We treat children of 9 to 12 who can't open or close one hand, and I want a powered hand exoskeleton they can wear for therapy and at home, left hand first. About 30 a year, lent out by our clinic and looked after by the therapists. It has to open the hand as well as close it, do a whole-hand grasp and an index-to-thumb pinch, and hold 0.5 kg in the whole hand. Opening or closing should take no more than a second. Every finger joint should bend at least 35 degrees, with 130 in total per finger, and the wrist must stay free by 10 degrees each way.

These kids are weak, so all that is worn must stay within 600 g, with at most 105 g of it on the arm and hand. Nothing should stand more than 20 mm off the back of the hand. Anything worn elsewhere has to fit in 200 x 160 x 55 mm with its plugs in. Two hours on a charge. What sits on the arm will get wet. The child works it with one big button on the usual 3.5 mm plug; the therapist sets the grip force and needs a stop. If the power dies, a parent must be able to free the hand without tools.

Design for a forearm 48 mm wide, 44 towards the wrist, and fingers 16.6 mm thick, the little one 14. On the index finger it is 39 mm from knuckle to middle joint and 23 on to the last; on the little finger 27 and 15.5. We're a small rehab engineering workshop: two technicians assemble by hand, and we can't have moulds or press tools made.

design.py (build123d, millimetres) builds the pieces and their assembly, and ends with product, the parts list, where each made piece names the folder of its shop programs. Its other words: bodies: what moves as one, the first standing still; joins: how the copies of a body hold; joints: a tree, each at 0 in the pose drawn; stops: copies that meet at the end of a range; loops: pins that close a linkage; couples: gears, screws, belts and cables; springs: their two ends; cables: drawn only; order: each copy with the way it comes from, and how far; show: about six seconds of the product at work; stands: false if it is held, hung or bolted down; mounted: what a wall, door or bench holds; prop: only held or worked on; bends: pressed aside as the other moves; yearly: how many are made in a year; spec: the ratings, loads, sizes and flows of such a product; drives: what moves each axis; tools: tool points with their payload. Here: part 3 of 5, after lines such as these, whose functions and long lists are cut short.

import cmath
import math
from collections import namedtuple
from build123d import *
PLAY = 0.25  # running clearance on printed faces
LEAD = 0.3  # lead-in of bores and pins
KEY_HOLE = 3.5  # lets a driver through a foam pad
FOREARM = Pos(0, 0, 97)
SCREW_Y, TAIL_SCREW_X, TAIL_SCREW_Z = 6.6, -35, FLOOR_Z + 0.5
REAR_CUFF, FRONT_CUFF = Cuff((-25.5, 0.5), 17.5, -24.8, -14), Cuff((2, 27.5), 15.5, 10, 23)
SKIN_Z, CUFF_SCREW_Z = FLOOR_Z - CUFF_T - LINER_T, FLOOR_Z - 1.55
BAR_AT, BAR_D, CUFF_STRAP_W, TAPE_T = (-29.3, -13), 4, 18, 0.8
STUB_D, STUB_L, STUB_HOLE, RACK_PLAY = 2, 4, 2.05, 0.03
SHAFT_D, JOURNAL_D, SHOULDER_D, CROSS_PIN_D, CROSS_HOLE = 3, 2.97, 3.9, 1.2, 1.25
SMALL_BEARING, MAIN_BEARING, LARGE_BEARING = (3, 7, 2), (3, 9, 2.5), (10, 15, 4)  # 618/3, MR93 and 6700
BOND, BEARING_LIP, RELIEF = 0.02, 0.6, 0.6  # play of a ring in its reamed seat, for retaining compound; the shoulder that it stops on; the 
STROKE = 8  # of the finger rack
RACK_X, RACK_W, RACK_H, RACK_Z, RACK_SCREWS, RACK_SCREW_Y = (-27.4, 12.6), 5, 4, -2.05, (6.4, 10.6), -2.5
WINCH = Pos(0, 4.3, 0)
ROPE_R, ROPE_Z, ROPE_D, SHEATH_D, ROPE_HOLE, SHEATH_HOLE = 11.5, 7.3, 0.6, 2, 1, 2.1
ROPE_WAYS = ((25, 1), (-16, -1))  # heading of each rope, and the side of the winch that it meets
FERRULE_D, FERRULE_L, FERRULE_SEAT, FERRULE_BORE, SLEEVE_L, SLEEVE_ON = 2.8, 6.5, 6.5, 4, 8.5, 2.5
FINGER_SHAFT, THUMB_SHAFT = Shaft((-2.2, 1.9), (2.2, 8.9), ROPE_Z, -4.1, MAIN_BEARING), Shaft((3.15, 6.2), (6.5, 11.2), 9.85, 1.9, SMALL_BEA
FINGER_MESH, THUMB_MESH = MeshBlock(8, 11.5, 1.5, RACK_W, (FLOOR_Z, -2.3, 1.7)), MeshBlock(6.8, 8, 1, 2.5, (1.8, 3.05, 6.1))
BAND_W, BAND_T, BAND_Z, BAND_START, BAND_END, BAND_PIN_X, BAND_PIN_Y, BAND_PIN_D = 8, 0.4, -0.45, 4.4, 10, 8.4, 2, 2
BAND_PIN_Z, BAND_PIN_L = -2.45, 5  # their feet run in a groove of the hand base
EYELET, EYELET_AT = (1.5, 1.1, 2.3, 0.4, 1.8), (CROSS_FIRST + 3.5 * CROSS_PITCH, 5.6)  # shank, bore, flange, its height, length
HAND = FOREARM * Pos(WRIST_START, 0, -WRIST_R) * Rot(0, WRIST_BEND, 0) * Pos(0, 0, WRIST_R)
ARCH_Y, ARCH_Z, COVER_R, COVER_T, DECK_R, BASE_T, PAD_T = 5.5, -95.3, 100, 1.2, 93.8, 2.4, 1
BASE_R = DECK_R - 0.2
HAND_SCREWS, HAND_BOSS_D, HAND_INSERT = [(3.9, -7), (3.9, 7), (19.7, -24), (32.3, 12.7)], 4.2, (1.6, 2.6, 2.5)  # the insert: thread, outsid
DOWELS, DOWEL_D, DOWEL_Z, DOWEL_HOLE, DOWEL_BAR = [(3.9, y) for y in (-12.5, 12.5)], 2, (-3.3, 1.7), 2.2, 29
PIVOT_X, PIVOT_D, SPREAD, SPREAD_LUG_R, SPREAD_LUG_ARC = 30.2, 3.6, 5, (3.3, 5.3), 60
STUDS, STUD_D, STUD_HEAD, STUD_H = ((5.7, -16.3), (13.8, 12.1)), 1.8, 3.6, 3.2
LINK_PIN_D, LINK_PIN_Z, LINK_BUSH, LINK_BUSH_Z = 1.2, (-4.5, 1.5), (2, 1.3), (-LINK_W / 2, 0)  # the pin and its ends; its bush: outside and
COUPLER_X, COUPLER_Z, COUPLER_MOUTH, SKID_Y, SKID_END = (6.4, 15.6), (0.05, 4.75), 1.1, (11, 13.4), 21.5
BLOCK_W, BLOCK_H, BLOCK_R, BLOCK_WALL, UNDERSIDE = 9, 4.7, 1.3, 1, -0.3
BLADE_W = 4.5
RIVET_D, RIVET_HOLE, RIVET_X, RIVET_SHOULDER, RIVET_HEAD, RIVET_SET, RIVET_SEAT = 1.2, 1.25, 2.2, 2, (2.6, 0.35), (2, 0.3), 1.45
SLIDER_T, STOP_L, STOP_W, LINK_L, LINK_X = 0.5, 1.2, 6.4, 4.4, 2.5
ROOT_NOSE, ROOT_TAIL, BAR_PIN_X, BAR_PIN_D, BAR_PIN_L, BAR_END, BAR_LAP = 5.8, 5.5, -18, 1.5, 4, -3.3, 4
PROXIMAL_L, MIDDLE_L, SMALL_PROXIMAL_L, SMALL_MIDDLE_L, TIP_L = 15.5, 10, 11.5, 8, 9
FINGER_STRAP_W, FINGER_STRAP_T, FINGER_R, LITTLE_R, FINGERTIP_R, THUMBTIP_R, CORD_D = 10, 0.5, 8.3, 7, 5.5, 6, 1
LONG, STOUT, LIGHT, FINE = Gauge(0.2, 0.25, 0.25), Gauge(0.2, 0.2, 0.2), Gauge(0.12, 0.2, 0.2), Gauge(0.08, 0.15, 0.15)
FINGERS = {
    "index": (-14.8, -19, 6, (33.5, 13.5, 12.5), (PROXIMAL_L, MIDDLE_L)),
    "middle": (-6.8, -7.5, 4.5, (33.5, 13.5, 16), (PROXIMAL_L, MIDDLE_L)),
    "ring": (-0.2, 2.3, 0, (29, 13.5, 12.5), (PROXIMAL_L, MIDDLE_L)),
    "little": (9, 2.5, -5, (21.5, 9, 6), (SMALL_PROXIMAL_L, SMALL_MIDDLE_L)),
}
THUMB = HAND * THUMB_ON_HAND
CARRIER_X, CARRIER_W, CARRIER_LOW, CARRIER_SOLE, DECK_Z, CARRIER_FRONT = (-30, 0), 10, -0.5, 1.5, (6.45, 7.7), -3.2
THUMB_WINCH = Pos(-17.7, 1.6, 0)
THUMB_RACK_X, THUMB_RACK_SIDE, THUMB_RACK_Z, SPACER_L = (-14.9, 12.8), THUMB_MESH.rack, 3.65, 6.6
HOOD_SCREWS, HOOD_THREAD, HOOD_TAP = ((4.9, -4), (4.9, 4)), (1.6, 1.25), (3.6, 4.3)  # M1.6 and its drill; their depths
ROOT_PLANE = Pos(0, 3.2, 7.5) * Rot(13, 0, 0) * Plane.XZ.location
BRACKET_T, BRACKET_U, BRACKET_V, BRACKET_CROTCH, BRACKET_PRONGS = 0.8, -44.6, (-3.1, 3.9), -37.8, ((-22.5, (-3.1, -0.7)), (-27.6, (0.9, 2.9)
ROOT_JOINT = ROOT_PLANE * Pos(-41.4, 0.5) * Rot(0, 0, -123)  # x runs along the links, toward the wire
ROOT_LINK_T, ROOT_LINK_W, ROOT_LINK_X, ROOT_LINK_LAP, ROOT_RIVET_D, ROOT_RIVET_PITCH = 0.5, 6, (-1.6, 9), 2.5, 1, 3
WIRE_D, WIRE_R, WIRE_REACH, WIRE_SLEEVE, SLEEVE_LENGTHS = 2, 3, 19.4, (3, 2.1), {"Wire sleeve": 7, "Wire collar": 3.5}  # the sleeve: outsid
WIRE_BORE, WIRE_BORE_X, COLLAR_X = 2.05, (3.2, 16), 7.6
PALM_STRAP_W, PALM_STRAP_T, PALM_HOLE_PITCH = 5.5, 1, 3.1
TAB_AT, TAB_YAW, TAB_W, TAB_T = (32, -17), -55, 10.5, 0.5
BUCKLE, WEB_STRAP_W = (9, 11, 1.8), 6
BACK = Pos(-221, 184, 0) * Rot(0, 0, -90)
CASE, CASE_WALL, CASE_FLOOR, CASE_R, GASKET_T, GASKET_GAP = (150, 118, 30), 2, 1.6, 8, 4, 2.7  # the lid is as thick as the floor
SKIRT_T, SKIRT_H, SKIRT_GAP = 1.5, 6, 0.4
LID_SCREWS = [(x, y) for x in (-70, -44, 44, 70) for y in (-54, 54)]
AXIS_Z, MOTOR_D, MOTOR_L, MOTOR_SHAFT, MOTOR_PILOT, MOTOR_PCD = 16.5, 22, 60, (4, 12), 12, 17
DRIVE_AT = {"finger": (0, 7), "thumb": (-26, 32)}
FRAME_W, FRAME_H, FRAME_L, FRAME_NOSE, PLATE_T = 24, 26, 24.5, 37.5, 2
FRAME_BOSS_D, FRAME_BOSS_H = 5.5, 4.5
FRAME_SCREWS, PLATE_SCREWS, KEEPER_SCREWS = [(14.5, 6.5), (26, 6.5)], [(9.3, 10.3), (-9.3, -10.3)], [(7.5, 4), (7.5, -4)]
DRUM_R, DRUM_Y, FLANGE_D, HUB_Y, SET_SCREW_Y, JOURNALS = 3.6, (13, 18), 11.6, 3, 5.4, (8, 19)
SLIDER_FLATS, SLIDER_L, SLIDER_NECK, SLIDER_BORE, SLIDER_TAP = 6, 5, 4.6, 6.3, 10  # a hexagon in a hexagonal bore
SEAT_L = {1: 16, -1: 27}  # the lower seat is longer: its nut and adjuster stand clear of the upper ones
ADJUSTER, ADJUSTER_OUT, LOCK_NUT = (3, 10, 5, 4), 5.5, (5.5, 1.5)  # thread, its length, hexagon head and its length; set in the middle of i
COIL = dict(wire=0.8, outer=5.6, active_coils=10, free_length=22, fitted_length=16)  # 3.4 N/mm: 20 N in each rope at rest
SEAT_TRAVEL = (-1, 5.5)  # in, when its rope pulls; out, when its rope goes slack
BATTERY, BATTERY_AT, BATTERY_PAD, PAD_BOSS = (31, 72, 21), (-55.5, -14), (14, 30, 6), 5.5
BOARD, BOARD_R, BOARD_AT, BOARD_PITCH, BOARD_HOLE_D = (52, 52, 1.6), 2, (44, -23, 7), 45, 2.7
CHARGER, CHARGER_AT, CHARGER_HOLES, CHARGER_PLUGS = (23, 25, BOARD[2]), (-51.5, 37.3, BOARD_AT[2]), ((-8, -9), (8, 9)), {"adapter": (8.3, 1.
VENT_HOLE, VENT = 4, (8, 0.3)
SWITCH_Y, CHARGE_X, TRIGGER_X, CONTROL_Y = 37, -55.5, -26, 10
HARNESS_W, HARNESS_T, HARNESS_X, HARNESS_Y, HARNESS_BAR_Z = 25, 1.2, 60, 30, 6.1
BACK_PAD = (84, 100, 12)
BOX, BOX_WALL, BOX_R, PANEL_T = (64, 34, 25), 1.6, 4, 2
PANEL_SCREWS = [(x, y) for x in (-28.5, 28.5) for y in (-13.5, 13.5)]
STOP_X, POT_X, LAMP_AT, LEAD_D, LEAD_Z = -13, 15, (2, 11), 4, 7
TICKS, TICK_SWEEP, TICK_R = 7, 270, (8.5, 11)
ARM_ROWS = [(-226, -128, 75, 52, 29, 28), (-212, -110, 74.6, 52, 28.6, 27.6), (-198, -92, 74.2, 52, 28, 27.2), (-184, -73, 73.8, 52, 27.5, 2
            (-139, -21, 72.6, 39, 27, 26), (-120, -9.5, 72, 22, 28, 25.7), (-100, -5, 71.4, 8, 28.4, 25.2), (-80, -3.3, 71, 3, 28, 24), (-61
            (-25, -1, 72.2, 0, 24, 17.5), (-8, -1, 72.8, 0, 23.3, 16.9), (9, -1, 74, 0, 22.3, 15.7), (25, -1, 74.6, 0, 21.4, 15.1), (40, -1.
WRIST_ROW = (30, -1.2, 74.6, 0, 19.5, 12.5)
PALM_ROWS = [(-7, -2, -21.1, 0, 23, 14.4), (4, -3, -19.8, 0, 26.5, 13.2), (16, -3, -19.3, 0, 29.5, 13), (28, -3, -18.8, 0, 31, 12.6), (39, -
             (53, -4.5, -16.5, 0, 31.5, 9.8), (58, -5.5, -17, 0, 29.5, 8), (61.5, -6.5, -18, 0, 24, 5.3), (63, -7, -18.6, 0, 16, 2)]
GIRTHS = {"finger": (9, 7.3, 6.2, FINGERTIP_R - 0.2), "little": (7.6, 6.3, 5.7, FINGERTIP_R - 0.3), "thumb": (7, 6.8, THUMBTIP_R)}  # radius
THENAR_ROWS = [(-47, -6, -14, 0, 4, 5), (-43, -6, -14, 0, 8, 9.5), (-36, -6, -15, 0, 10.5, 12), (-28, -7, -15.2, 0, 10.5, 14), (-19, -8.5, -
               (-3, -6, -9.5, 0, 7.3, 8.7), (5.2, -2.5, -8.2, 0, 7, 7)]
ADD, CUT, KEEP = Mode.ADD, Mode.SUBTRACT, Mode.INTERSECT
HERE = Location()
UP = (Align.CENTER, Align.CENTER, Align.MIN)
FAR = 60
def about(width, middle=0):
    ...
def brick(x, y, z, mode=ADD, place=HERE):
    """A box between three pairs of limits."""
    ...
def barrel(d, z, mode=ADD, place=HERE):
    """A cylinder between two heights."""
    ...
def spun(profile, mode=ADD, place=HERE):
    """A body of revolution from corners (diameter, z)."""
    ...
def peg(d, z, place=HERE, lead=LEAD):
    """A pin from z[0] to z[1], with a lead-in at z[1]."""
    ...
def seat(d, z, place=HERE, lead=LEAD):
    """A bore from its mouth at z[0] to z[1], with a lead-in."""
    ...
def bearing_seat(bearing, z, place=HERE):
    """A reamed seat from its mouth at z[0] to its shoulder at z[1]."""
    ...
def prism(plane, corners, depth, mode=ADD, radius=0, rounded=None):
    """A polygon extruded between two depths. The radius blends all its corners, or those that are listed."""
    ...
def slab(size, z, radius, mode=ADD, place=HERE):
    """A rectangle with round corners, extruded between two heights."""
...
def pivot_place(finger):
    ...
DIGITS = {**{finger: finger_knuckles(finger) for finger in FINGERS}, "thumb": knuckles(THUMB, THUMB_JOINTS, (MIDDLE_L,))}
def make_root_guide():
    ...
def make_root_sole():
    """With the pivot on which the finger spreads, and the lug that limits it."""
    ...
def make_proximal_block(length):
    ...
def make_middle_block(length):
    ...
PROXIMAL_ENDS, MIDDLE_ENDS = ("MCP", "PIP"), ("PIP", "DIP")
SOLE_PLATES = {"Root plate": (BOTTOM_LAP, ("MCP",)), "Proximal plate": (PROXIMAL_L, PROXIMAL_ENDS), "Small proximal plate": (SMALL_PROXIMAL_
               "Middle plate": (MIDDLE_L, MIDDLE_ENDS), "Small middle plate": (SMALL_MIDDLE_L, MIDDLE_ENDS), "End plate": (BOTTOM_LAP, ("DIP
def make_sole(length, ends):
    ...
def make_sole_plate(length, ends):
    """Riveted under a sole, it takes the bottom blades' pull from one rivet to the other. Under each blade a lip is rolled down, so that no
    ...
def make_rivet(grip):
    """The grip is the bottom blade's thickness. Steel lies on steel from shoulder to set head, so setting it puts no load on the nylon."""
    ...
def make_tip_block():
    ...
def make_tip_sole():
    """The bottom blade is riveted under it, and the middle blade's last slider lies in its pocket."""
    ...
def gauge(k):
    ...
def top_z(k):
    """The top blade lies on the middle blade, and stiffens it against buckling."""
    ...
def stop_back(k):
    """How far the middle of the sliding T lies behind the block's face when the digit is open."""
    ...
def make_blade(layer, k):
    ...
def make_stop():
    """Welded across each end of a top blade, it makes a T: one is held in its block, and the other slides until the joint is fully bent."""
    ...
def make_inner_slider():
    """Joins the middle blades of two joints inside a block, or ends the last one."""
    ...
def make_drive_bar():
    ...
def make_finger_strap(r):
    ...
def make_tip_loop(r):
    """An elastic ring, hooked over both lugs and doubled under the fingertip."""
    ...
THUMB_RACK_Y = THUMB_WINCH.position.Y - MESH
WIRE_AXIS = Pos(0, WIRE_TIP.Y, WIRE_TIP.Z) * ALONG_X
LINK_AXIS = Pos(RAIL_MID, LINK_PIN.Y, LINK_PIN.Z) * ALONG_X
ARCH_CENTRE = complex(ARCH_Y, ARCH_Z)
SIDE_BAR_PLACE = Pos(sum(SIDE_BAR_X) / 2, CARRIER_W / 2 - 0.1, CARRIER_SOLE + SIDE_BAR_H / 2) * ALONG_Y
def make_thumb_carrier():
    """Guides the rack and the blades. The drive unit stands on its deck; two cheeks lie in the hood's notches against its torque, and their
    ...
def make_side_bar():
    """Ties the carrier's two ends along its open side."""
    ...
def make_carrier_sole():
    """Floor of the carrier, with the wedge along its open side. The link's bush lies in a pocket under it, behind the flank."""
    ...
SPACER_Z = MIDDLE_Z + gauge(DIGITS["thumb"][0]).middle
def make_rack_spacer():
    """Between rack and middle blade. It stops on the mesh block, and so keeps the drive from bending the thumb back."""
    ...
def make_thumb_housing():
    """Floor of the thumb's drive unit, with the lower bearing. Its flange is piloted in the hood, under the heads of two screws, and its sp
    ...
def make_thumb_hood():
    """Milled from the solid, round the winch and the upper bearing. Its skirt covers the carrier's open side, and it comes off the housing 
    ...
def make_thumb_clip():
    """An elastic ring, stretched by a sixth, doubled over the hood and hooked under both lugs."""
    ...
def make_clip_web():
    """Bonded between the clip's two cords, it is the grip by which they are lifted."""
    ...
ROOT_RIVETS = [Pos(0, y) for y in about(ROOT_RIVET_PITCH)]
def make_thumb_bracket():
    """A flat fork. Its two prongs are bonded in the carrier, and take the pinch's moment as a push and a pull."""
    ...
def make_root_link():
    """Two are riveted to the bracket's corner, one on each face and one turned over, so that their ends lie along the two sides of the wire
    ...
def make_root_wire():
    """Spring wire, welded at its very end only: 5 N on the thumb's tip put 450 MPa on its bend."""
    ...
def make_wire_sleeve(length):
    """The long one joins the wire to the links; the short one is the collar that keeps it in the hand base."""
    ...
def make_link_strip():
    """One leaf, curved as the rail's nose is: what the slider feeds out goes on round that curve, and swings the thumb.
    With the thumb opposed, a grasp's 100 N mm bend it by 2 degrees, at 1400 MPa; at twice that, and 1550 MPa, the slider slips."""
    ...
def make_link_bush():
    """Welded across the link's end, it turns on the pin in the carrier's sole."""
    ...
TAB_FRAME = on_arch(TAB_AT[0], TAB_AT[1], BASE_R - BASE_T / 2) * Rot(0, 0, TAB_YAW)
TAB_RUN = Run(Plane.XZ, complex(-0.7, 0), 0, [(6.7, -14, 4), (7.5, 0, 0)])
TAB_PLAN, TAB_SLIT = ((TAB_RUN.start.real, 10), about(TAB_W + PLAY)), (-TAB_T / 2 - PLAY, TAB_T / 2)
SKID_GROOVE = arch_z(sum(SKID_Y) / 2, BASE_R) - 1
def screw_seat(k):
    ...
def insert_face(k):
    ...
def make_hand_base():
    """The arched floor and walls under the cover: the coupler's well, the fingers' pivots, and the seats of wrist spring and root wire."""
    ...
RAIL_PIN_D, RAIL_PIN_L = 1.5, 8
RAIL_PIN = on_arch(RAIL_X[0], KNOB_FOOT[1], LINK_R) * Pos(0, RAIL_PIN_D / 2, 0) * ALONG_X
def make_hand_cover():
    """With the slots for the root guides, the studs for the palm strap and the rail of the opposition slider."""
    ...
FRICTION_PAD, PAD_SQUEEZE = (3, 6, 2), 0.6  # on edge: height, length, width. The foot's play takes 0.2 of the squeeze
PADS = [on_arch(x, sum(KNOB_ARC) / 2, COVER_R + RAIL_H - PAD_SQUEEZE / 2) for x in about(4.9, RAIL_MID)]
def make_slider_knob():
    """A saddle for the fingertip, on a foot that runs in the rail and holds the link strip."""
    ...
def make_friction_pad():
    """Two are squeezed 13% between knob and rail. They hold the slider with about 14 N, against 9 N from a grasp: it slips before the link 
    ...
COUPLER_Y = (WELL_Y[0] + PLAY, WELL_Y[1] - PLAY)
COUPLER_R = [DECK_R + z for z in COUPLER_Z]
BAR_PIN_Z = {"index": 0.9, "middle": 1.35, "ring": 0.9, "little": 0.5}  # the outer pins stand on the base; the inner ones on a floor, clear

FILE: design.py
def make_coupler():
    """Takes the band's push to the four drive bars. Each lies in a mouth, and its pin stands in a cross slot under the cover: a finger comes out without tools once that is off.
    The skid runs in the base and keeps the coupler square."""
    with BuildPart() as coupler:
        arch(COUPLER_R, (-20, 15), COUPLER_X)
        brick((0, FAR), COUPLER_Y, about(FAR), KEEP)
        with BuildPart():
            brick((COUPLER_X[0], SKID_END), SKID_Y, (SKID_GROOVE + 0.2, 10))
            arch((COUPLER_R[1], 2 * COVER_R), (-20, 15), (0, FAR), CUT)
        for finger, (_, fan, *_) in FINGERS.items():
            drift, swing = STROKE * math.sin(math.radians(fan)), abs(BAR_PIN_X) * math.sin(math.radians(SPREAD))
            place, wander = pivot_place(finger) * Pos(BAR_PIN_X, drift / 2), abs(drift) + 2 * swing
            slot(wander + BAR_PIN_D + 0.7, BAR_PIN_D + 0.4, (BAR_PIN_Z[finger] - 0.15 if finger in ("middle", "ring") else -FAR, FAR), CUT, place)
            brick((-BLADE_W / 2 - 0.4, 8), about(wander + BLADE_W + 0.4), about(COUPLER_MOUTH, BAR_Z + SLIDER_T / 2), CUT, place)
        roof, mouth = BAND_Z + BAND_T / 2 + PLAY, BAND_PIN_X - BAND_PIN_D / 2
        prism(Plane.XZ, [(COUPLER_X[0], -FAR), (BAND_END + PLAY, -FAR), (BAND_END + PLAY, roof), (mouth, roof), (COUPLER_X[0], roof + LEAD)], about(BAND_W + 2 * PLAY), CUT)
        for y in (-BAND_PIN_Y, BAND_PIN_Y):
            barrel(BAND_PIN_D + PLAY, about(FAR), CUT, Pos(BAND_PIN_X, y))
    return coupler.part


PAD_R, PAD_X, PAD_ARC = BASE_R - BASE_T - PAD_T / 2, (6, 35.6), (-17.3, 11.5)
PAD_RUN = Run(Plane.YZ, ARCH_CENTRE + (1j * PAD_R + 1) * heading(-PAD_ARC[1]), 180 - PAD_ARC[1], [(1, PAD_ARC[1] - PAD_ARC[0], PAD_R), (1, 0, 0)])
PAD_HOLES = [(1 + PAD_R * (math.radians(PAD_ARC[1]) - math.asin((y - ARCH_Y) / PAD_R)), -x, KEY_HOLE) for x, y in HAND_SCREWS[3:]]


def make_hand_pad():
    with BuildPart() as pad:
        strip(PAD_RUN, PAD_T, PAD_X)
        punch(PAD_RUN, PAD_HOLES)
    return pad.part


# The palm strap lies in the plane of the two studs
STUD_FEET = [on_arch(x, angle, COVER_R + PALM_STRAP_T / 2) for x, angle in STUDS]
STUD_LINE = STUD_FEET[1].position - STUD_FEET[0].position

PALM_PLANE = Plane(STUD_FEET[0].position, (STUD_LINE.X, STUD_LINE.Y, 0), (STUD_LINE.Y, -STUD_LINE.X, 0))
PALM_TAIL, PALM_BOTTOM, PALM_TAB_YAW = 2 * PALM_HOLE_PITCH + 2.4, -33.5, 33


def in_plane(plane, p):
    local = plane.to_local_coords(p)
    return complex(local.X, local.Y)


def palm_run():
    """From the thumb's stud round the ball of the thumb, under the palm and up to the other stud."""
    (a, u), (b, v) = [(in_plane(PALM_PLANE, foot.position), heading(-angle)) for foot, (_, angle) in zip(STUD_FEET, STUDS)]
    bottom = PALM_BOTTOM - STUD_FEET[0].position.Z
    return belt(PALM_PLANE, xy(a + PALM_TAIL * u), (*xy(a - (3 + 8j) * u), 8), (-7.5, -16, 8), (2, bottom + 14, 14), (b.real - 11, bottom + 14, 14), (*xy(b + (2.5 - 2j) * v), 2), xy(b))


PALM_RUN, PALM_TAB = palm_run(), (-1, PALM_TAIL)
PALM_HOLES = [(PALM_TAIL - k * PALM_HOLE_PITCH, 0, STUD_D) for k in range(3)]


def make_palm_strap():
    """Three holes at each end set its length. The end on the little finger's side turns off at an angle."""
    tab = along(PALM_RUN, run_length(PALM_RUN)) * Rot(0, 0, -PALM_TAB_YAW)
    with BuildPart() as strap:
        strip(PALM_RUN, PALM_STRAP_T, PALM_STRAP_W)
        brick(PALM_TAB, about(PALM_STRAP_W), about(PALM_STRAP_T), ADD, tab)
        punch(PALM_RUN, PALM_HOLES)
        for k in range(len(PALM_HOLES)):
            barrel(STUD_D, about(2.4), CUT, tab * Pos(k * PALM_HOLE_PITCH, 0))
    return strap.part


def make_web_tab():
    with BuildPart() as tab:
        strip(TAB_RUN, TAB_T, TAB_W)
    return tab.part


BUCKLE_GRIP, BUCKLE_BAR = 2, 2
BUCKLE_PLACE = TAB_FRAME * along(TAB_RUN, run_length(TAB_RUN) - BUCKLE_GRIP)


def make_buckle():
    with BuildPart() as buckle:
        slab((BUCKLE[0], BUCKLE[1] + 1), about(BUCKLE[2] + 0.3), 1.2, ADD, Pos(BUCKLE[0] / 2, 0))
        slab((BUCKLE[0] - BUCKLE_GRIP - BUCKLE_BAR - 1, WEB_STRAP_W + 2), about(4), 1, CUT, Pos((BUCKLE[0] + BUCKLE_GRIP + 1 - BUCKLE_BAR) / 2, 0))
        brick((0, BUCKLE_GRIP), about(FAR), TAB_SLIT, CUT)
    return buckle.part


WEB_LAP = TAPE_T + 0.02


def web_run():
    """From the palm strap, under the palm, up between thumb and index finger and round the buckle's bar; its tail closes on it for 25 mm, through the keeper."""
    plane, bar, r = Plane(BUCKLE_PLACE * Plane.XZ.location), BUCKLE[0] - BUCKLE_BAR / 2, 1.9
    under = min((point(along(PALM_RUN, s / 4), 0, 0, -(PALM_STRAP_T + TAPE_T) / 2) for s in range(160, 400)), key=lambda p: abs(plane.to_local_coords(p).Z))
    end, shoulder, knee = xy(in_plane(plane, under)), (bar + 1, r - 4.2, -4), (bar - 6, -15, -7)
    down, back = (heading(belt(plane, *pair).heading) for pair in ((shoulder, knee), (knee, end)))
    tail, tuck = complex(*knee[:2]) + (6 + 1j * (7 - WEB_LAP)) * back, complex(*shoulder[:2]) + (0.3 + 1j * (2.8 - WEB_LAP)) * down
    return belt(plane, xy(tail), (*knee[:2], 7 - WEB_LAP), (*xy(tuck), 1.2), (bar, 0, -r), shoulder, knee, end)


WEB_RUN = web_run()
KEEPER_PLACE = along(WEB_RUN, run_length(Run(*WEB_RUN[:3], WEB_RUN.steps[:4])) + 2) * Pos(0, 0, -WEB_LAP / 2)


def make_web_strap():
    with BuildPart() as strap:
        strip(WEB_RUN, TAPE_T, WEB_STRAP_W)
    return strap.part


def make_strap_keeper():
    with BuildPart() as keeper:
        slab((WEB_STRAP_W + 2, TAPE_T + WEB_LAP + 1.8), about(3), 0.8, ADD, Plane.YZ.location)
        brick(about(4), about(WEB_STRAP_W + 0.2), about(TAPE_T + WEB_LAP), CUT)
    return keeper.part


# ---------------------------------------------------------------- back module

DRIVES = {name: Pos(x, y, AXIS_Z) for name, (x, y) in DRIVE_AT.items()}
ROPE_Y = sum(DRUM_Y) / 2
SEAT_X = FRAME_NOSE - SEAT_TRAVEL[1] - SLIDER_L
COIL_SEAT = SEAT_X - COIL["fitted_length"]
BOSS_TOP = FRAME_BOSS_H - FRAME_H / 2
LID_Z = CASE[2] + GASKET_GAP
BOARD_HOLES = [(x, y) for x in about(BOARD_PITCH) for y in about(BOARD_PITCH)]
BOARD_SCREWS = [(middle[0] + x, middle[1] + y) for middle, holes in ((BOARD_AT, BOARD_HOLES), (CHARGER_AT, CHARGER_HOLES)) for x, y in holes]
SWITCH_PLACE = Pos(-CASE[0] / 2, SWITCH_Y, AXIS_Z) * Plane((0, 0, 0), (0, 1, 0), (-1, 0, 0)).location
CHARGE_PLACE = Pos(CHARGE_X, CASE[1] / 2, AXIS_Z) * ALONG_Y
TRIGGER_PLACE = Pos(TRIGGER_X, -CASE[1] / 2, AXIS_Z) * Rot(90, 0, 0)
VENT_PLACE = Pos(CHARGE_X, CASE_WALL - CASE[1] / 2, AXIS_Z) * ALONG_Y
CONTROL_PLACE = Pos(CASE[0] / 2, CONTROL_Y, AXIS_Z) * ALONG_X
PILOT_D, CLEAR_D = 1.7, 2.4  # for tapping screws 2.2


def lane(drive, side, x):
    """Frame on one rope's way out of a drive, z along the rope."""
    return DRIVES[drive] * Pos(x, ROPE_Y, side * DRUM_R) * ALONG_X


def grommet_place(drive, side):
    return lane(drive, side, CASE[0] / 2 - CASE_WALL / 2 - DRIVE_AT[drive][0])


def make_back_case():
    with BuildPart() as case:
        slab(CASE[:2], (0, CASE[2]), CASE_R)
        fillet(case.edges().group_by(Axis.Z)[0], 1.5)
        slab((CASE[0] - 2 * CASE_WALL, CASE[1] - 2 * CASE_WALL), (CASE_FLOOR, FAR), CASE_R - CASE_WALL, CUT)
        for x, y in LID_SCREWS:
            barrel(6.6, (CASE_FLOOR, CASE[2]), ADD, Pos(x, y))
            seat(PILOT_D, (CASE[2], CASE[2] - 9), Pos(x, y))
        for name, place in DRIVES.items():
            for x, y in FRAME_SCREWS:
                peg(FRAME_BOSS_D, (CASE_FLOOR - AXIS_Z, BOSS_TOP), place * Pos(x, y))
                seat(PILOT_D, (BOSS_TOP, BOSS_TOP - 5.5), place * Pos(x, y))
            brick((-10, 24), about(3, 19), (CASE_FLOOR - AXIS_Z, -FRAME_H / 2), ADD, place)
            brick(about(16), about(2, 12 - MOTOR_L), (CASE_FLOOR - AXIS_Z, -6), ADD, place)
            barrel(MOTOR_D + 0.3, (-MOTOR_L, 0), CUT, place * ALONG_Y)
            for side in (1, -1):
                barrel(4.5, about(4), CUT, grommet_place(name, side))
        pocket = Pos(*BATTERY_AT)
        brick((-BATTERY[0] / 2 - 2.5, BATTERY[0] / 2 + 1.7), (-BATTERY[1] / 2 - 1.7, BATTERY[1] / 2 + 1.7), (CASE_FLOOR, 10), ADD, pocket)
        brick(about(BATTERY[0] + 0.4), about(BATTERY[1] + 0.4), (CASE_FLOOR, CASE[2]), CUT, pocket)
        for x, y in BOARD_SCREWS:
            barrel(5.5, (CASE_FLOOR, BOARD_AT[2]), ADD, Pos(x, y))
            seat(PILOT_D, (BOARD_AT[2], BOARD_AT[2] - 5.7), Pos(x, y))
        brick(about(19.2), about(12.9), (-3, 1), CUT, SWITCH_PLACE)
        for place in (CHARGE_PLACE, CONTROL_PLACE):
            barrel(8.2, (-3, 1), CUT, place)
        barrel(6.2, (-3, 1), CUT, TRIGGER_PLACE)
        barrel(VENT_HOLE, (-3, 1), CUT, VENT_PLACE)
    return case.part


def make_back_lid():
    """With four bars for the shoulder straps, feet that limit the gasket's squeeze, and a skirt that keeps it flat between the screws."""
    with BuildPart() as lid:
        for out, z, mode in ((SKIRT_GAP + SKIRT_T, (-SKIRT_H, CASE_FLOOR), ADD), (SKIRT_GAP, (-SKIRT_H, 0), CUT)):
            slab((CASE[0] + 2 * out, CASE[1] + 2 * out), z, CASE_R + out, mode)
        chamfer(lid.edges().group_by(Axis.Z)[-1], 0.8)
        slab((BATTERY_PAD[0] + 2, BATTERY_PAD[1] + 2), (-PAD_BOSS, 0), 4, ADD, Pos(*BATTERY_AT))
        for x, y in LID_SCREWS:
            peg(4.4, (0, -GASKET_GAP), Pos(x, y), 0.2)
            barrel(CLEAR_D, about(10), CUT, Pos(x, y))
        for x in (-HARNESS_X, HARNESS_X):
            for y in (-HARNESS_Y, HARNESS_Y):
                barrel(4, about(HARNESS_W + 4), ADD, Pos(x, y, HARNESS_BAR_Z) * ALONG_Y)
                for end in about(HARNESS_W + 5, y):
                    prism(Plane.XZ, [(x - 6, 1), (x + 6, 1), (x + 2.5, HARNESS_BAR_Z + 2.5), (x - 2.5, HARNESS_BAR_Z + 2.5)], about(3, -end))
    return lid.part


def make_back_pad():
    """Lies on the child's back, and stands 5 proud of the lid's bars and screws."""
    with BuildPart() as pad:
        slab(BACK_PAD[:2], (0, BACK_PAD[2]), 6)
    return pad.part


def make_gasket():
    """Closed-cell sponge, squeezed by a third."""
    with BuildPart() as gasket:
        slab(CASE[:2], (0, GASKET_T), CASE_R)
        slab((CASE[0] - 6, CASE[1] - 6), (0, GASKET_T), CASE_R - 3, CUT)
        for x, y in LID_SCREWS:
            barrel(8, (0, GASKET_T), ADD, Pos(x, y))
            barrel(4.6, (0, GASKET_T), CUT, Pos(x, y))
    return gasket.part


HARNESS_LOOP = 2 + HARNESS_T / 2 + 0.1
HARNESS_LIE = CASE_FLOOR + BACK_PAD[2] + HARNESS_T / 2 - HARNESS_BAR_Z
HARNESS_FOLDS = [(side * 38, HARNESS_LIE + 2.2 + 4.4 * k, side * 2.2) for k, side in enumerate((1, -1, 1, -1))]
HARNESS_RUN = belt(Plane.XZ, (16 - HARNESS_X, 5), (-HARNESS_X, 0, -HARNESS_LOOP), (-BACK_PAD[0] / 2, HARNESS_LIE - 3, -3), *HARNESS_FOLDS, (46, HARNESS_LIE + 9, -8), (HARNESS_X, 0, -HARNESS_LOOP), (HARNESS_X - 7, 14))


def make_shoulder_strap():
    """Hook-and-loop tape, half a metre long, folded away on the lid. Each end goes round a bar and closes on itself."""
    with BuildPart() as strap:
        strip(HARNESS_RUN, HARNESS_T, HARNESS_W)
    return strap.part


def make_winch_frame():
    """Origin on the motor's face, y along its shaft. It carries the input winch, and guides the sprung seats of the two sheaths."""
    half = FRAME_H / 2
    with BuildPart() as frame:
        prism(Plane.XZ, [(-FRAME_W / 2, -half), (FRAME_NOSE - 9, -half), (FRAME_NOSE, -8.5), (FRAME_NOSE, 8.5), (FRAME_W / 2 + 4, 8.5), (FRAME_W / 2, half), (-FRAME_W / 2, half)], (-FRAME_L, -PLATE_T))
        brick((FRAME_W / 2, FRAME_NOSE), (ROPE_Y + 5.5, FRAME_L), about(FAR), CUT)
        bearing_seat(LARGE_BEARING, (PLATE_T, WINCH_END), ALONG_Y)
        barrel(LARGE_BEARING[1] - 2 * BEARING_LIP, (0, FAR), CUT, ALONG_Y)
        brick(about(9), DRUM_Y, (0, FAR), CUT)  # the ropes are wound and anchored through this window
        barrel(3, (0, FAR), CUT, Pos(0, SET_SCREW_Y))  # for the set screw's key
        slot(MOTOR_PCD + 4.8, 4.8, (PLATE_T, PLATE_T + 2), CUT, ALONG_Y)
        for side in (1, -1):
            ropeway = Pos(0, ROPE_Y, side * DRUM_R) * ALONG_X
            hexagon(SLIDER_BORE, (COIL_SEAT, FRAME_NOSE), CUT, ropeway)
            peg(3.7, (COIL_SEAT, SEAT_X + SEAT_TRAVEL[0]), ropeway, 0.1)  # guides the spring, and stops the seat: the rope's working pull goes past the spring
            barrel(1.9, (0, FAR), CUT, ropeway)
            barrel(3, (0, COIL_SEAT - 2), CUT, ropeway)
        for x, z in PLATE_SCREWS:
            seat(PILOT_D, (PLATE_T, PLATE_T + 6), Pos(x, 0, z) * ALONG_Y)
        for y, z in KEEPER_SCREWS:
            seat(PILOT_D, (FRAME_NOSE, FRAME_NOSE - 6), Pos(0, y, z) * ALONG_X)
        for x, y in FRAME_SCREWS:
            seat(FRAME_BOSS_D + 0.4, (-half, BOSS_TOP), Pos(x, y))
            barrel(CLEAR_D, about(FAR), CUT, Pos(x, y))
            barrel(4.8, (BOSS_TOP + PLATE_T, FAR), CUT, Pos(x, y))
    return frame.part


def make_motor_plate():
    """z along the shaft."""
    with BuildPart() as plate:
        slab((FRAME_W + 1, FRAME_H), (0, PLATE_T), 1.5)
        barrel(MOTOR_PILOT + 0.2, (0, PLATE_T), CUT)
        for y in about(MOTOR_PCD):
            barrel(2.2, (0, PLATE_T), CUT, Pos(0, y))
        for x, z in PLATE_SCREWS:
            barrel(CLEAR_D, (0, PLATE_T), CUT, Pos(x, -z))
    return plate.part


KEEPER_FRAME = Plane.YZ.offset(FRAME_NOSE).location


def make_seat_keeper():
    with BuildPart() as keeper:
        slab((18, 16), (0, PLATE_T), 1.5, ADD, Pos(12.5, 0))
        for side in (1, -1):
            barrel(SLIDER_NECK + 0.4, (0, PLATE_T), CUT, Pos(ROPE_Y, side * DRUM_R))
        for y, z in KEEPER_SCREWS:
            barrel(CLEAR_D, (0, PLATE_T), CUT, Pos(y, z))
    return keeper.part


DRUM_D, WINCH_END, HUB_D = 2 * DRUM_R - ROPE_D, JOURNALS[1] + LARGE_BEARING[2], LARGE_BEARING[0] - 0.03
ANCHORS = (DRUM_Y[0] + 0.6, DRUM_Y[1] - 0.6)


def make_input_winch():
    """z along the motor's shaft. Each rope is knotted behind a cross hole at one end of the drum, and keeps two dead turns."""
    with BuildPart() as winch:
        spun([(0, HUB_Y), (HUB_D - 2 * LEAD, HUB_Y), (HUB_D, HUB_Y + LEAD), (HUB_D, DRUM_Y[0] - 1), (FLANGE_D, DRUM_Y[0] - 1), (FLANGE_D, DRUM_Y[0]), (DRUM_D, DRUM_Y[0]), (DRUM_D, DRUM_Y[1]),
              (FLANGE_D, DRUM_Y[1]), (FLANGE_D, JOURNALS[1]), (HUB_D, JOURNALS[1]), (HUB_D, WINCH_END - LEAD), (HUB_D - 2 * LEAD, WINCH_END), (0, WINCH_END)])
        barrel(MOTOR_SHAFT[0], (0, FAR), CUT)
        barrel(3, (0, FAR), CUT, Pos(0, 0, SET_SCREW_Y) * ALONG_X)  # M3, onto the shaft's flat
        for z in ANCHORS:
            barrel(ANCHOR_D, (0, FAR), CUT, Pos(0, 0, z) * ALONG_X)
    return winch.part


def make_sheath_seat(length):
    """It floats between its spring and the rope's pull: it pushes the sheath out, and so keeps the rope tight. The adjuster in its neck sets the 20 N,
    and its hexagon keeps it from turning while the nut is locked."""
    with BuildPart() as slider:
        hexagon(SLIDER_FLATS, (0, SLIDER_L))
        spun([(0, 0), (SLIDER_FLATS - LEAD, 0), (SLIDER_FLATS - LEAD + 2 * SLIDER_L, SLIDER_L), (0, SLIDER_L)], KEEP)  # lead-in of its corners
        peg(SLIDER_NECK, (SLIDER_L, length), lead=0.2)
        barrel(2.5, (0, length), CUT)
        barrel(ADJUSTER[0], (length - SLIDER_TAP, length), CUT)  # M3
    return slider.part


def make_tension_spring():
    with BuildPart() as spring:
        barrel(COIL["outer"], (0, COIL["fitted_length"]))
        barrel(COIL["outer"] - 2 * COIL["wire"], (0, FAR), CUT)
    return spring.part


def make_battery_pad():
    with BuildPart() as pad:
        slab(BATTERY_PAD[:2], (0, BATTERY_PAD[2]), 3)
    return pad.part


def make_board(size, holes):
    with BuildPart() as board:
        slab(size[:2], (0, size[2]), BOARD_R)
        with Locations(*holes):
            Cylinder(BOARD_HOLE_D / 2, 3 * size[2], mode=CUT)
    return board.part


# ---------------------------------------------------------------- control unit

PANEL = Pos(0, 0, BOX[2] + PANEL_T)
LEAD_PLACE = Pos((BOX[0] - BOX_WALL) / 2, 0, LEAD_Z) * ALONG_X


def make_control_box():
    with BuildPart() as box:
        slab(BOX[:2], (0, BOX[2]), BOX_R)
        fillet(box.edges().group_by(Axis.Z)[0], 1.2)
        slab((BOX[0] - 2 * BOX_WALL, BOX[1] - 2 * BOX_WALL), (BOX_WALL, FAR), BOX_R - BOX_WALL, CUT)
        for x, y in PANEL_SCREWS:
            barrel(5, (BOX_WALL, BOX[2]), ADD, Pos(x, y))
            seat(PILOT_D, (BOX[2], BOX[2] - 5.5), Pos(x, y))
        barrel(LEAD_D + 2.5, about(4), CUT, LEAD_PLACE)
    return box.part


def make_control_panel():
    """Origin on its face. It carries the stop button, the lamp, and the knob that sets the grip's force, with its ticks."""
    with BuildPart() as panel:
        slab(BOX[:2], (-PANEL_T, 0), BOX_R)
        chamfer(panel.edges().group_by(Axis.Z)[-1], 0.5)
        for y in about(BOX[1] - 2 * BOX_WALL - 2 * PLAY - 1.2):
            brick(about(BOX[0] - 16), about(1.2, y), (-PANEL_T - 1.5, -PANEL_T))
        for d, spot in ((16.2, (STOP_X, 0)), (7.2, (POT_X, 0)), (3.1, LAMP_AT), *[(CLEAR_D, screw) for screw in PANEL_SCREWS]):
            barrel(d, about(FAR), CUT, Pos(*spot))
        for k in range(TICKS):
            brick(about(0.8), TICK_R, (-0.4, 0), CUT, Pos(POT_X, 0) * Rot(0, 0, TICK_SWEEP * (k / (TICKS - 1) - 0.5)))
    return panel.part


# ---------------------------------------------------------------- bought parts

def make_gear_motor():
    """Planetary head, motor and encoder; z along the shaft."""
    with BuildPart() as motor:
        spun([(0, -MOTOR_L), (MOTOR_D - 1, -MOTOR_L), (MOTOR_D - 1, 8 - MOTOR_L), (MOTOR_D, 8 - MOTOR_L), (MOTOR_D, -23), (MOTOR_D - 0.8, -22.5), (MOTOR_D, -22), (MOTOR_D, 0), (MOTOR_PILOT, 0), (MOTOR_PILOT, 1.5), (0, 1.5)])
        barrel(MOTOR_SHAFT[0] + 0.06, (-10, 2), CUT)
        for y in about(MOTOR_PCD):
            barrel(2, (-4.5, 0), CUT, Pos(0, y))
    return motor.part


def make_motor_shaft():
    with BuildPart() as shaft:
        peg(MOTOR_SHAFT[0], (-9.95, MOTOR_SHAFT[1]))
        brick((MOTOR_SHAFT[0] / 2 - 0.5, 5), about(6), (HUB_Y, FAR), CUT)
    return shaft.part


def make_ring(bearing, outer):
    bore, d, width = bearing
    race = bore + (d - bore) * 0.33
    with BuildPart() as ring:
        barrel(d if outer else race, (0, width))
        barrel(race + 0.06 if outer else bore, (0, width), CUT)
        if outer:
            for z in ((0, 0.3), (width - 0.3, width)):
                barrel(bore + (d - bore) * 0.68, z, CUT)
    return ring.part


def make_pin(d, length):
    with BuildPart() as pin:
        barrel(d, (0, length))
        chamfer(pin.edges().filter_by(GeomType.CIRCLE), d / 10)
    return pin.part


def make_eyelet():
    shank, bore, flange, height, length = EYELET
    with BuildPart() as eyelet:
        spun([(bore, -length), (shank, -length), (shank, 0), (flange, 0), (flange, height / 2), (flange - height, height), (bore + height, height), (bore, height / 2)])
    return eyelet.part


def make_solid_rivet(d, grip):
    """As set, with a round head at each end."""
    head, height = 0.875 * d, 0.6 * d
    with BuildPart() as rivet:
        with BuildSketch(Plane.XZ):
            with BuildLine():
                dome = (head**2 + height**2) / (2 * height)
                Polyline((head, 0), (d / 2, 0), (d / 2, -grip), (head, -grip))
                RadiusArc((head, -grip), (0, -grip - height), dome)
                Line((0, -grip - height), (0, height))
                RadiusArc((0, height), (head, 0), dome)
            make_face()
        revolve(axis=Axis.Z)
    return rivet.part


def make_pan_screw(d, length, head, height, tapping=False):
    tip = [(0.2 * d, -length), (d, 0.8 * d - length)] if tapping else [(0.76 * d, -length), (d, 0.12 * d - length)]
    with BuildPart() as screw:
        spun([(0, -length), *tip, (d, 0), (head, 0), (head, 0.5 * height), (0.66 * head, height), (0, height)])
        for turn in (0, 90):
            brick(about(0.5 * head), about(0.12 * head), (0.45 * height, height), CUT, Rot(0, 0, turn))
    return screw.part


def make_countersunk_screw(length):
    with BuildPart() as screw:
        spun([(0, -length), (1.6, -length), (2, 0.2 - length), (2, -1.24), (4.48, 0), (0, 0)])
        with BuildSketch():
            RegularPolygon(0.65, 6, major_radius=False)
        extrude(amount=-0.88, mode=CUT)
    return screw.part


def make_set_screw():
    with BuildPart() as screw:
        peg(3, (0, -3), lead=0.36)
        with BuildSketch():
            RegularPolygon(0.75, 6, major_radius=False)
        extrude(amount=-1.17, mode=CUT)
    return screw.part


def make_insert(thread, outside, length):
    with BuildPart() as insert:
        barrel(outside, (-length, 0))
        barrel(thread, (-length, 0), CUT)
    return insert.part


def make_adjuster():
    thread, length, head, height = ADJUSTER
    with BuildPart() as adjuster:
        hexagon(head, (0, height))
        peg(thread, (0, -length))
        sheath_socket(height, height - 1)
    return adjuster.part


def make_grommet(bore, hole, wall):
    half, rim = wall / 2, hole + 2
    with BuildPart() as grommet:
        spun([(bore, -half - 1.2), (rim, -half - 1.2), (rim, -half), (hole, -half), (hole, half), (rim, half), (rim, half + 1.2), (bore, half + 1.2)])
    return grommet.part


def make_battery():
    with BuildPart() as battery:
        Box(*BATTERY, align=UP)
        fillet(battery.edges().filter_by(Axis.Y), 2)
    return battery.part


def make_switch():
    with BuildPart() as switch:
        brick(about(21), about(15), (0, 2))
        brick(about(19), about(12.7), (-11, 0))
        prism(Plane.XZ, [(-7.8, 2), (8.3, 2), (8.3, 5.1), (-8.3, 3.1)], about(10))
        for x in (-3.5, 3.5):
            brick(about(0.8, x), about(4.8), (-17.1, -11))
    return switch.part


def make_socket(thread, flange, bore, switched=False):
    with BuildPart() as socket:
        spun([(0, -9), (thread - 1.5, -9), (thread - 1.5, -8), (thread, -8), (thread, 0), (flange, 0), (flange, 2), (bore, 2), (bore, -7), (0, -7)])
        for x in about(thread - 2.1):
            brick(about(0.5, x), about(2), (-13, -8.5))
        if switched:
            brick(about(2), about(0.5, (2.1 - thread) / 2), (-13, -8.5))
    return socket.part


def make_vent():
    with BuildPart() as vent:
        barrel(VENT[0], (0, VENT[1]))
    return vent.part


def make_nut(thread, flats, height):
    with BuildPart() as nut:
        with BuildSketch():
            RegularPolygon(flats / 2, 6, major_radius=False)
            Circle(thread / 2, mode=CUT)
        extrude(amount=height)
    return nut.part


def make_plug(pin, grip):
    with BuildPart() as plug:
        spun([(0, -6.9), (pin, -6.9), (pin, 2), (grip, 2), (grip, 12), (grip - 2.5, 18), (0, 18)])
    return plug.part


def make_stop_switch():
    with BuildPart() as switch:
        spun([(0, -17), (14, -17), (14, -9), (16, -9), (16, 0), (19, 0), (19, 2), (10, 2), (10, 5), (0, 5)])
        for x in about(6):
            brick(about(0.5, x), about(2.8), (-22, -17))
    return switch.part


def make_stop_head():
    with BuildPart() as head:
        barrel(24, (5, 14))
        fillet(head.edges().group_by(Axis.Z)[-1], 4)
    return head.part


def make_pot():
    with BuildPart() as pot:
        barrel(7, (-PANEL_T, 3))
        brick(about(9.5), about(9.5), (-PANEL_T - 7, -PANEL_T))
        for y in (-2.5, 0, 2.5):
            brick(about(0.4), about(0.9, y), (-PANEL_T - 11, -PANEL_T - 7))
    return pot.part


def make_pot_knob():
    with BuildPart() as knob:
        spun([(0, 3), (14, 3), (12, 14), (0, 14)])
        brick(about(1), (0, 8), (13.4, 14), CUT)
    return knob.part


def make_lamp():
    with BuildPart() as lamp:
        barrel(3, (1, 5.16))
        fillet(lamp.edges().group_by(Axis.Z)[-1], 1.4)
        barrel(3.8, (0, 1))
        for x in about(2.5):
            brick(about(0.5, x), about(0.5), (-4, 0))
    return lamp.part


def make_button_base():
    with BuildPart() as base:
        spun([(0, 0), (66, 0), (66, 4), (56, 9), (0, 9)])
    return base.part


def make_button_top():
    with BuildPart() as top:
        barrel(52, (0, 10))
        fillet(top.edges().group_by(Axis.Z)[-1], 7)
    return top.part


# ---------------------------------------------------------------- the dummy arm

def flesh(sections):
    with BuildPart() as limb:
        loft(sections)
    return limb.part


def rounded_row(row):
    x, y, z, turn, a, b = row
    plane = Plane(Pos(x, y, z) * Rot(0, 0, turn) * Plane.YZ.location)
    return Face(Wire([Edge.make_spline([plane.from_local_coords((a * math.cos(k * math.pi / 6), -b * math.sin(k * math.pi / 6))) for k in range(12)], periodic=True, parameters=list(range(13)))]))


def make_dummy_arm():
    return flesh([rounded_row(row) for row in ARM_ROWS])


def make_dummy_palm():
    """Its wrist reaches into the arm."""
    wrist = [rounded_row(row).moved(HAND.inverse()) for row in (WRIST_ROW, ARM_ROWS[-1])]
    return flesh([*wrist, *map(rounded_row, PALM_ROWS)])


def make_dummy_thenar():
    return flesh([rounded_row(row) for row in THENAR_ROWS])


def make_dummy_phalanx(digit, index):
    """In the frame of the block that it lies under, from the middle of one span to the middle of the next. It dips where the blades bend."""
    joints = DIGITS[digit]
    k, last = joints[index], index == len(joints) - 1
    a, b = GIRTHS.get(digit, GIRTHS["finger"])[index : index + 2]
    dip = lambda joint: joint.span * math.radians(joint.flexion) / 12
    # x, y, gap below the block and radius: at the joint, under the block and at the end
    joint = (-k.span / 2, -2.5 if k.rest and not last else 0, dip(k), a)
    if last:
        stations = [joint, (TIP_L - b - (-1.5 if k.rest else 1.5), 0, 0, b)]
    else:
        stations = [joint, (k.after / 2, 0, 0, (a + 2 * b) / 3), (k.after + joints[index + 1].span / 2, 0, dip(joints[index + 1]), b)]
    rows = []
    for p, q in zip(stations, stations[1:]):
        count = round((q[0] - p[0]) / 3)
        for t in (n / count for n in range(bool(rows), count + 1)):
            y, gap, r = (u + (v - u) * t * t * (3 - 2 * t) for u, v in zip(p[1:], q[1:]))
            rows.append((p[0] + (q[0] - p[0]) * t, y, UNDERSIDE - r - gap, 0, r, r))
    dome = lambda row, side: [(row[0] + side * row[4] * turn.imag, *row[1:4], row[4] * turn.real, row[4] * turn.real) for turn in map(heading, (21, 42, 63, 84))]
    return flesh([rounded_row(row) for row in dome(rows[0], -1)[::-1] + rows + dome(rows[-1], 1) * last])


# ---------------------------------------------------------------- places and names of the copies

FLIP, QUARTER, HALF_TURN = Rot(180, 0, 0), Rot(0, 0, -90), Rot(0, 0, 180)
FINGER_UNIT, THUMB_UNIT = FOREARM * WINCH, THUMB * THUMB_WINCH
UNITS = ((FINGER_UNIT, FINGER_SHAFT), (THUMB_UNIT, THUMB_SHAFT))
FERRULES = [FINGER_UNIT * ferrule_place(ropeway) for ropeway in ROPE_WAYS] + [THUMB_UNIT * thumb_ferrule_place(side) for side in (1, -1)]
MOTORS = [BACK * place * ALONG_Y for place in DRIVES.values()]
LANES = [(drive, side) for drive in DRIVES for side in (1, -1)]
PIVOTS = [HAND * pivot_place(finger) for finger in FINGERS]
KNUCKLES = [k for joints in DIGITS.values() for k in joints]
CROSS_PIN_L = {"finger": 12, "thumb": 6}
SMALL_BEARINGS = [unit * Pos(0, 0, z) for unit, shaft in UNITS for z in shaft.bearings][1:]
ROOTS, TIPS = ([joints[end] for joints in DIGITS.values()] for end in (0, -1))
LAYERS = ("Bottom", "Middle", "Top")
BLOCK_NAMES = {("MCP", PROXIMAL_L): "Proximal", ("MCP", SMALL_PROXIMAL_L): "Small proximal", ("PIP", MIDDLE_L): "Middle", ("PIP", SMALL_MIDDLE_L): "Small middle", ("MCP", MIDDLE_L): "Thumb"}


def block_name(k):
    return BLOCK_NAMES.get((k.name, k.after), "Tip") + " block"


def sole_name(k):
    return block_name(k).replace("Thumb", "Middle").replace("block", "sole")


def plate_name(k):
    return sole_name(k).replace("Tip", "End").replace("sole", "plate")


def blade_name(layer, k):
    if k.rest:
        return f"Thumb {layer.lower()} blade {k.name}"
    return f"{layer} blade {k.span:g}" if layer == "Bottom" else f"{layer} blade {k.name} {k.span:g}"


def rivet_name(k):
    return "Knuckle rivet" if k.name == "MCP" and not k.rest else "Rivet"


BLADES = {blade_name(layer, k): (layer, k) for k in KNUCKLES for layer in LAYERS}
RIVET_GRIPS = {"Knuckle rivet": STOUT.bottom, "Rivet": LIGHT.bottom}  # setting draws the rivet down on a finer blade too


def faces(name):
    """The near faces of all blocks, soles or plates of one kind."""
    return [k.far for k in KNUCKLES if name in (block_name(k), sole_name(k), plate_name(k))]


def blades(name):
    layer, first = BLADES[name]
    leaf = make_blade(layer, first)
    return [k.near * leaf for k in KNUCKLES if blade_name(layer, k) == name]


def rivet_places(name):
    return [place for k in KNUCKLES if rivet_name(k) == name for place in (k.near * Pos(-RIVET_X, 0), k.far * Pos(RIVET_X, 0))]


def stop_place(k, sliding):
    return (k.near * Pos(-stop_back(k), 0) if sliding else k.far * Pos(TOP_LAP - STOP_L / 2, 0)) * Pos(0, 0, top_z(k) + gauge(k).top)


def phalanx(digit, index):
    return DIGITS[digit][index].far * make_dummy_phalanx(digit, index)


if __name__ == "__main__":
    insert, ferrule, sleeve, cross_bar, grommet = make_insert(2, 3, 3), make_ferrule(), make_sleeve(), make_cross_bar(), make_grommet(SHEATH_HOLE, 4.5, CASE_WALL)
    friction_pad, eyelet, stub = make_friction_pad(), make_eyelet(), make_pin(STUB_D, STUB_L)
    root_link, root_rivet = make_root_link(), make_solid_rivet(ROOT_RIVET_D, BRACKET_T + 2 * ROOT_LINK_T)

    adjuster, lock_nut, hood_screw = make_adjuster(), make_nut(ADJUSTER[0], *LOCK_NUT), make_pan_screw(HOOD_THREAD[0], 3, 3.2, 1.3)
    root_plate, proximal_plate, small_proximal_plate, middle_plate, small_middle_plate, end_plate = [make_sole_plate(*sizes) for sizes in SOLE_PLATES.values()]
    rivet, knuckle_rivet = make_rivet(RIVET_GRIPS["Rivet"]), make_rivet(RIVET_GRIPS["Knuckle rivet"])
    small_outer, small_inner, large_outer, large_inner = [make_ring(size, outer) for size in (SMALL_BEARING, LARGE_BEARING) for outer in (True, False)]
    bar_pin, band_pin = make_pin(BAR_PIN_D, BAR_PIN_L), make_pin(BAND_PIN_D, BAND_PIN_L)
    tail_screw, cuff_screw, set_screw = make_countersunk_screw(6), make_countersunk_screw(8), make_set_screw()
    rack_screw, motor_screw = make_pan_screw(1.6, 2.5, 3.2, 1.3), make_pan_screw(2, 6, 4, 1.6)
    hand_insert, wrist_dowel = make_insert(*HAND_INSERT), make_pin(DOWEL_D, DOWEL_Z[1] - DOWEL_Z[0])
    hand_screw, case_screw, lid_screw = make_pan_screw(1.6, 4, 3.2, 1.3), make_pan_screw(2.2, 6.5, 4.2, 1.83, True), make_pan_screw(2.2, 9.5, 4.2, 1.83, True)
    root_guide, root_sole, drive_bar, stop, inner_slider = make_root_guide(), make_root_sole(), make_drive_bar(), make_stop(), make_inner_slider()
    proximal_block, proximal_sole, middle_block, middle_sole = make_proximal_block(PROXIMAL_L), make_sole(PROXIMAL_L, PROXIMAL_ENDS), make_middle_block(MIDDLE_L), make_sole(MIDDLE_L, MIDDLE_ENDS)
    tip_block, tip_sole, finger_strap, tip_loop = make_tip_block(), make_tip_sole(), make_finger_strap(FINGER_R), make_tip_loop(FINGERTIP_R)
    gear_motor, motor_shaft, motor_plate, winch_frame, input_winch = make_gear_motor(), make_motor_shaft(), make_motor_plate(), make_winch_frame(), make_input_winch()
    seat_keeper, tension_spring, shoulder_strap = make_seat_keeper(), make_tension_spring(), make_shoulder_strap()
    sheath_seat, long_sheath_seat = make_sheath_seat(SEAT_L[1]), make_sheath_seat(SEAT_L[-1])
    assembly = Compound(children=[
        FOREARM * make_forearm_floor(),  # Forearm floor-1
        FOREARM * make_forearm_plate(),  # Forearm plate-1
        *[FOREARM * Pos(x, y, insert_z(x)) * FLIP * insert for x, y in FOREARM_SCREWS],  # Insert
        *[FOREARM * Pos(x, y, TAIL_SCREW_Z) * FLIP * tail_screw for x, y in FOREARM_SCREWS[:2]],  # Tail screw
        *[FOREARM * Pos(x, y, CUFF_SCREW_Z) * FLIP * cuff_screw for x, y in FOREARM_SCREWS[2:]],  # Cuff screw
        FOREARM * make_sheath_clip(),  # Sheath clip-1
        FOREARM * make_cuff(REAR_CUFF),  # Rear cuff-1
        FOREARM * make_cuff(FRONT_CUFF),  # Front cuff-1
        FOREARM * make_liner(REAR_CUFF),  # Rear liner-1
        FOREARM * make_liner(FRONT_CUFF),  # Front liner-1
        FOREARM * WING_PAD_PLACE * make_wing_pad(),  # Wing pad-1
        FOREARM * make_cuff_strap(REAR_CUFF),  # Rear cuff strap-1
        FOREARM * make_cuff_strap(FRONT_CUFF),  # Front cuff strap-1
        FOREARM * Pos(0, RACK_Y, RACK_Z) * make_finger_rack(),  # Finger rack-1
        *[FOREARM * Pos(x, RACK_Y + RACK_SCREW_Y, BAND_Z - BAND_T / 2) * FLIP * rack_screw for x in RACK_SCREWS],  # Rack screw
        FINGER_UNIT * make_winch_housing(),  # Winch housing-1
        FINGER_UNIT * make_winch_cap(),  # Winch cap-1
        FINGER_UNIT * make_cap_plug(),  # Cap plug-1
        FINGER_UNIT * make_finger_winch(),  # Finger winch-1
        FINGER_UNIT * QUARTER * make_pinion_shaft(FINGER_SHAFT),  # Finger pinion-1
        THUMB_UNIT * make_thumb_housing(),  # Thumb housing-1
        THUMB_UNIT * make_thumb_hood(),  # Thumb hood-1
        *[THUMB_UNIT * Pos(x, y, DECK_Z[1]) * FLIP * hood_screw for x, y in HOOD_SCREWS],  # Hood screw
        THUMB_UNIT * make_thumb_winch(),  # Thumb winch-1
        THUMB_UNIT * QUARTER * make_pinion_shaft(THUMB_SHAFT),  # Thumb pinion-1
        FINGER_UNIT * Pos(0, 0, FINGER_SHAFT.bearings[0]) * make_ring(MAIN_BEARING, True),  # Main bearing outer-1
        FINGER_UNIT * Pos(0, 0, FINGER_SHAFT.bearings[0]) * make_ring(MAIN_BEARING, False),  # Main bearing inner-1
        *[place * small_outer for place in SMALL_BEARINGS],  # Pinion bearing outer
        *[place * small_inner for place in SMALL_BEARINGS],  # Pinion bearing inner
        FINGER_UNIT * Pos(0, -CROSS_PIN_L["finger"] / 2, FINGER_SHAFT.pin) * ALONG_Y * make_pin(CROSS_PIN_D, CROSS_PIN_L["finger"]),  # Finger cross pin-1
        THUMB_UNIT * Pos(0, -CROSS_PIN_L["thumb"] / 2, THUMB_SHAFT.pin) * ALONG_Y * make_pin(CROSS_PIN_D, CROSS_PIN_L["thumb"]),  # Thumb cross pin-1
        *[unit * Pos(0, 0, shaft.stub) * stub for unit, shaft in UNITS],  # Pinion stub
        FINGER_UNIT * make_mesh_block(FINGER_MESH),  # Finger mesh block-1
        THUMB_UNIT * make_mesh_block(THUMB_MESH),  # Thumb mesh block-1
        *[place * ferrule for place in FERRULES],  # Ferrule
        *[place * Pos(0, 0, FERRULE_L - SLEEVE_ON + (1.5 if k > 1 else 0)) * sleeve for k, place in enumerate(FERRULES)],  # Sleeve
        FOREARM * make_wrist_spring(),  # Wrist spring-1
        FOREARM * make_drive_band(),  # Drive band-1
        FOREARM * make_band_guide(),  # Band guide-1
        FOREARM * make_band_cover(),  # Band cover-1
        *[FOREARM * place * eyelet for place in EYELETS],  # Eyelet
        *[FOREARM * place * cross_bar for place in CROSS_PLACES],  # Cross bar
        HAND * make_hand_base(),  # Hand base-1
        HAND * make_hand_cover(),  # Hand cover-1
        *[HAND * Pos(*dowel, DOWEL_Z[0]) * wrist_dowel for dowel in DOWELS],  # Wrist dowel
        *[HAND * Pos(x, y, insert_face(k)) * FLIP * hand_insert for k, (x, y) in enumerate(HAND_SCREWS)],  # Hand insert
        *[HAND * Pos(x, y, screw_seat(k)) * FLIP * hand_screw for k, (x, y) in enumerate(HAND_SCREWS)],  # Hand screw
        HAND * make_hand_pad(),  # Hand pad-1
        HAND * make_coupler(),  # Coupler-1
        *[HAND * Pos(BAND_PIN_X, y, BAND_PIN_Z) * band_pin for y in (-BAND_PIN_Y, BAND_PIN_Y)],  # Band pin
        HAND * make_slider_knob(),  # Slider knob-1
        *[HAND * place * Pos(-FRICTION_PAD[2] / 2, 0) * ALONG_X * friction_pad for place in PADS],  # Friction pad
        HAND * RAIL_PIN * make_pin(RAIL_PIN_D, RAIL_PIN_L),  # Rail pin-1
        HAND * make_link_strip(),  # Link strip-1
        HAND * LINK_AXIS * make_link_bush(),  # Link bush-1
        HAND * LINK_AXIS * Pos(0, 0, LINK_PIN_Z[0]) * make_pin(LINK_PIN_D, LINK_PIN_Z[1] - LINK_PIN_Z[0]),  # Link pin-1
        HAND * make_palm_strap(),  # Palm strap-1
        HAND * TAB_FRAME * make_web_tab(),  # Web tab-1
        HAND * BUCKLE_PLACE * make_buckle(),  # Buckle-1
        HAND * make_web_strap(),  # Web strap-1
        HAND * KEEPER_PLACE * make_strap_keeper(),  # Strap keeper-1
        THUMB * make_thumb_carrier(),  # Thumb carrier-1
        THUMB * make_carrier_sole(),  # Carrier sole-1
        THUMB * ROOT_PLANE * Pos(0, 0, -BRACKET_T / 2) * make_thumb_bracket(),  # Thumb bracket-1
        *[THUMB * ROOT_JOINT * side * Pos(0, 0, BRACKET_T / 2) * root_link for side in (HERE, FLIP)],  # Root link
        *[THUMB * ROOT_JOINT * place * Pos(0, 0, BRACKET_T / 2 + ROOT_LINK_T) * root_rivet for place in ROOT_RIVETS],  # Root rivet
        HAND * make_root_wire(),  # Root wire-1
        THUMB * ROOT_JOINT * Pos(ROOT_LINK_X[1], 0) * ALONG_X * make_wire_sleeve(SLEEVE_LENGTHS["Wire sleeve"]),  # Wire sleeve-1
        HAND * WIRE_AXIS * Pos(0, 0, COLLAR_X) * make_wire_sleeve(SLEEVE_LENGTHS["Wire collar"]),  # Wire collar-1
        THUMB * SIDE_BAR_PLACE * make_side_bar(),  # Side bar-1
        THUMB_UNIT * make_thumb_clip(),  # Thumb clip-1
        THUMB_UNIT * make_clip_web(),  # Clip web-1
        THUMB * Pos(THUMB_WINCH.position.X, THUMB_RACK_Y, THUMB_RACK_Z) * make_thumb_rack(),  # Thumb rack-1
        THUMB * Pos(0, 0, SPACER_Z) * make_rack_spacer(),  # Rack spacer-1
        *[place * Pos(ROOT_NOSE, 0, 0) * root_guide for place in PIVOTS],  # Root guide
        *[place * Pos(ROOT_NOSE, 0, 0) * root_sole for place in PIVOTS],  # Root sole
        *[place * Pos(0, 0, BAR_Z) * drive_bar for place in PIVOTS],  # Drive bar
        *[place * Pos(BAR_PIN_X, 0, z) * bar_pin for place, z in zip(PIVOTS, BAR_PIN_Z.values())],  # Bar pin
        *[place * proximal_block for place in faces("Proximal block")],  # Proximal block
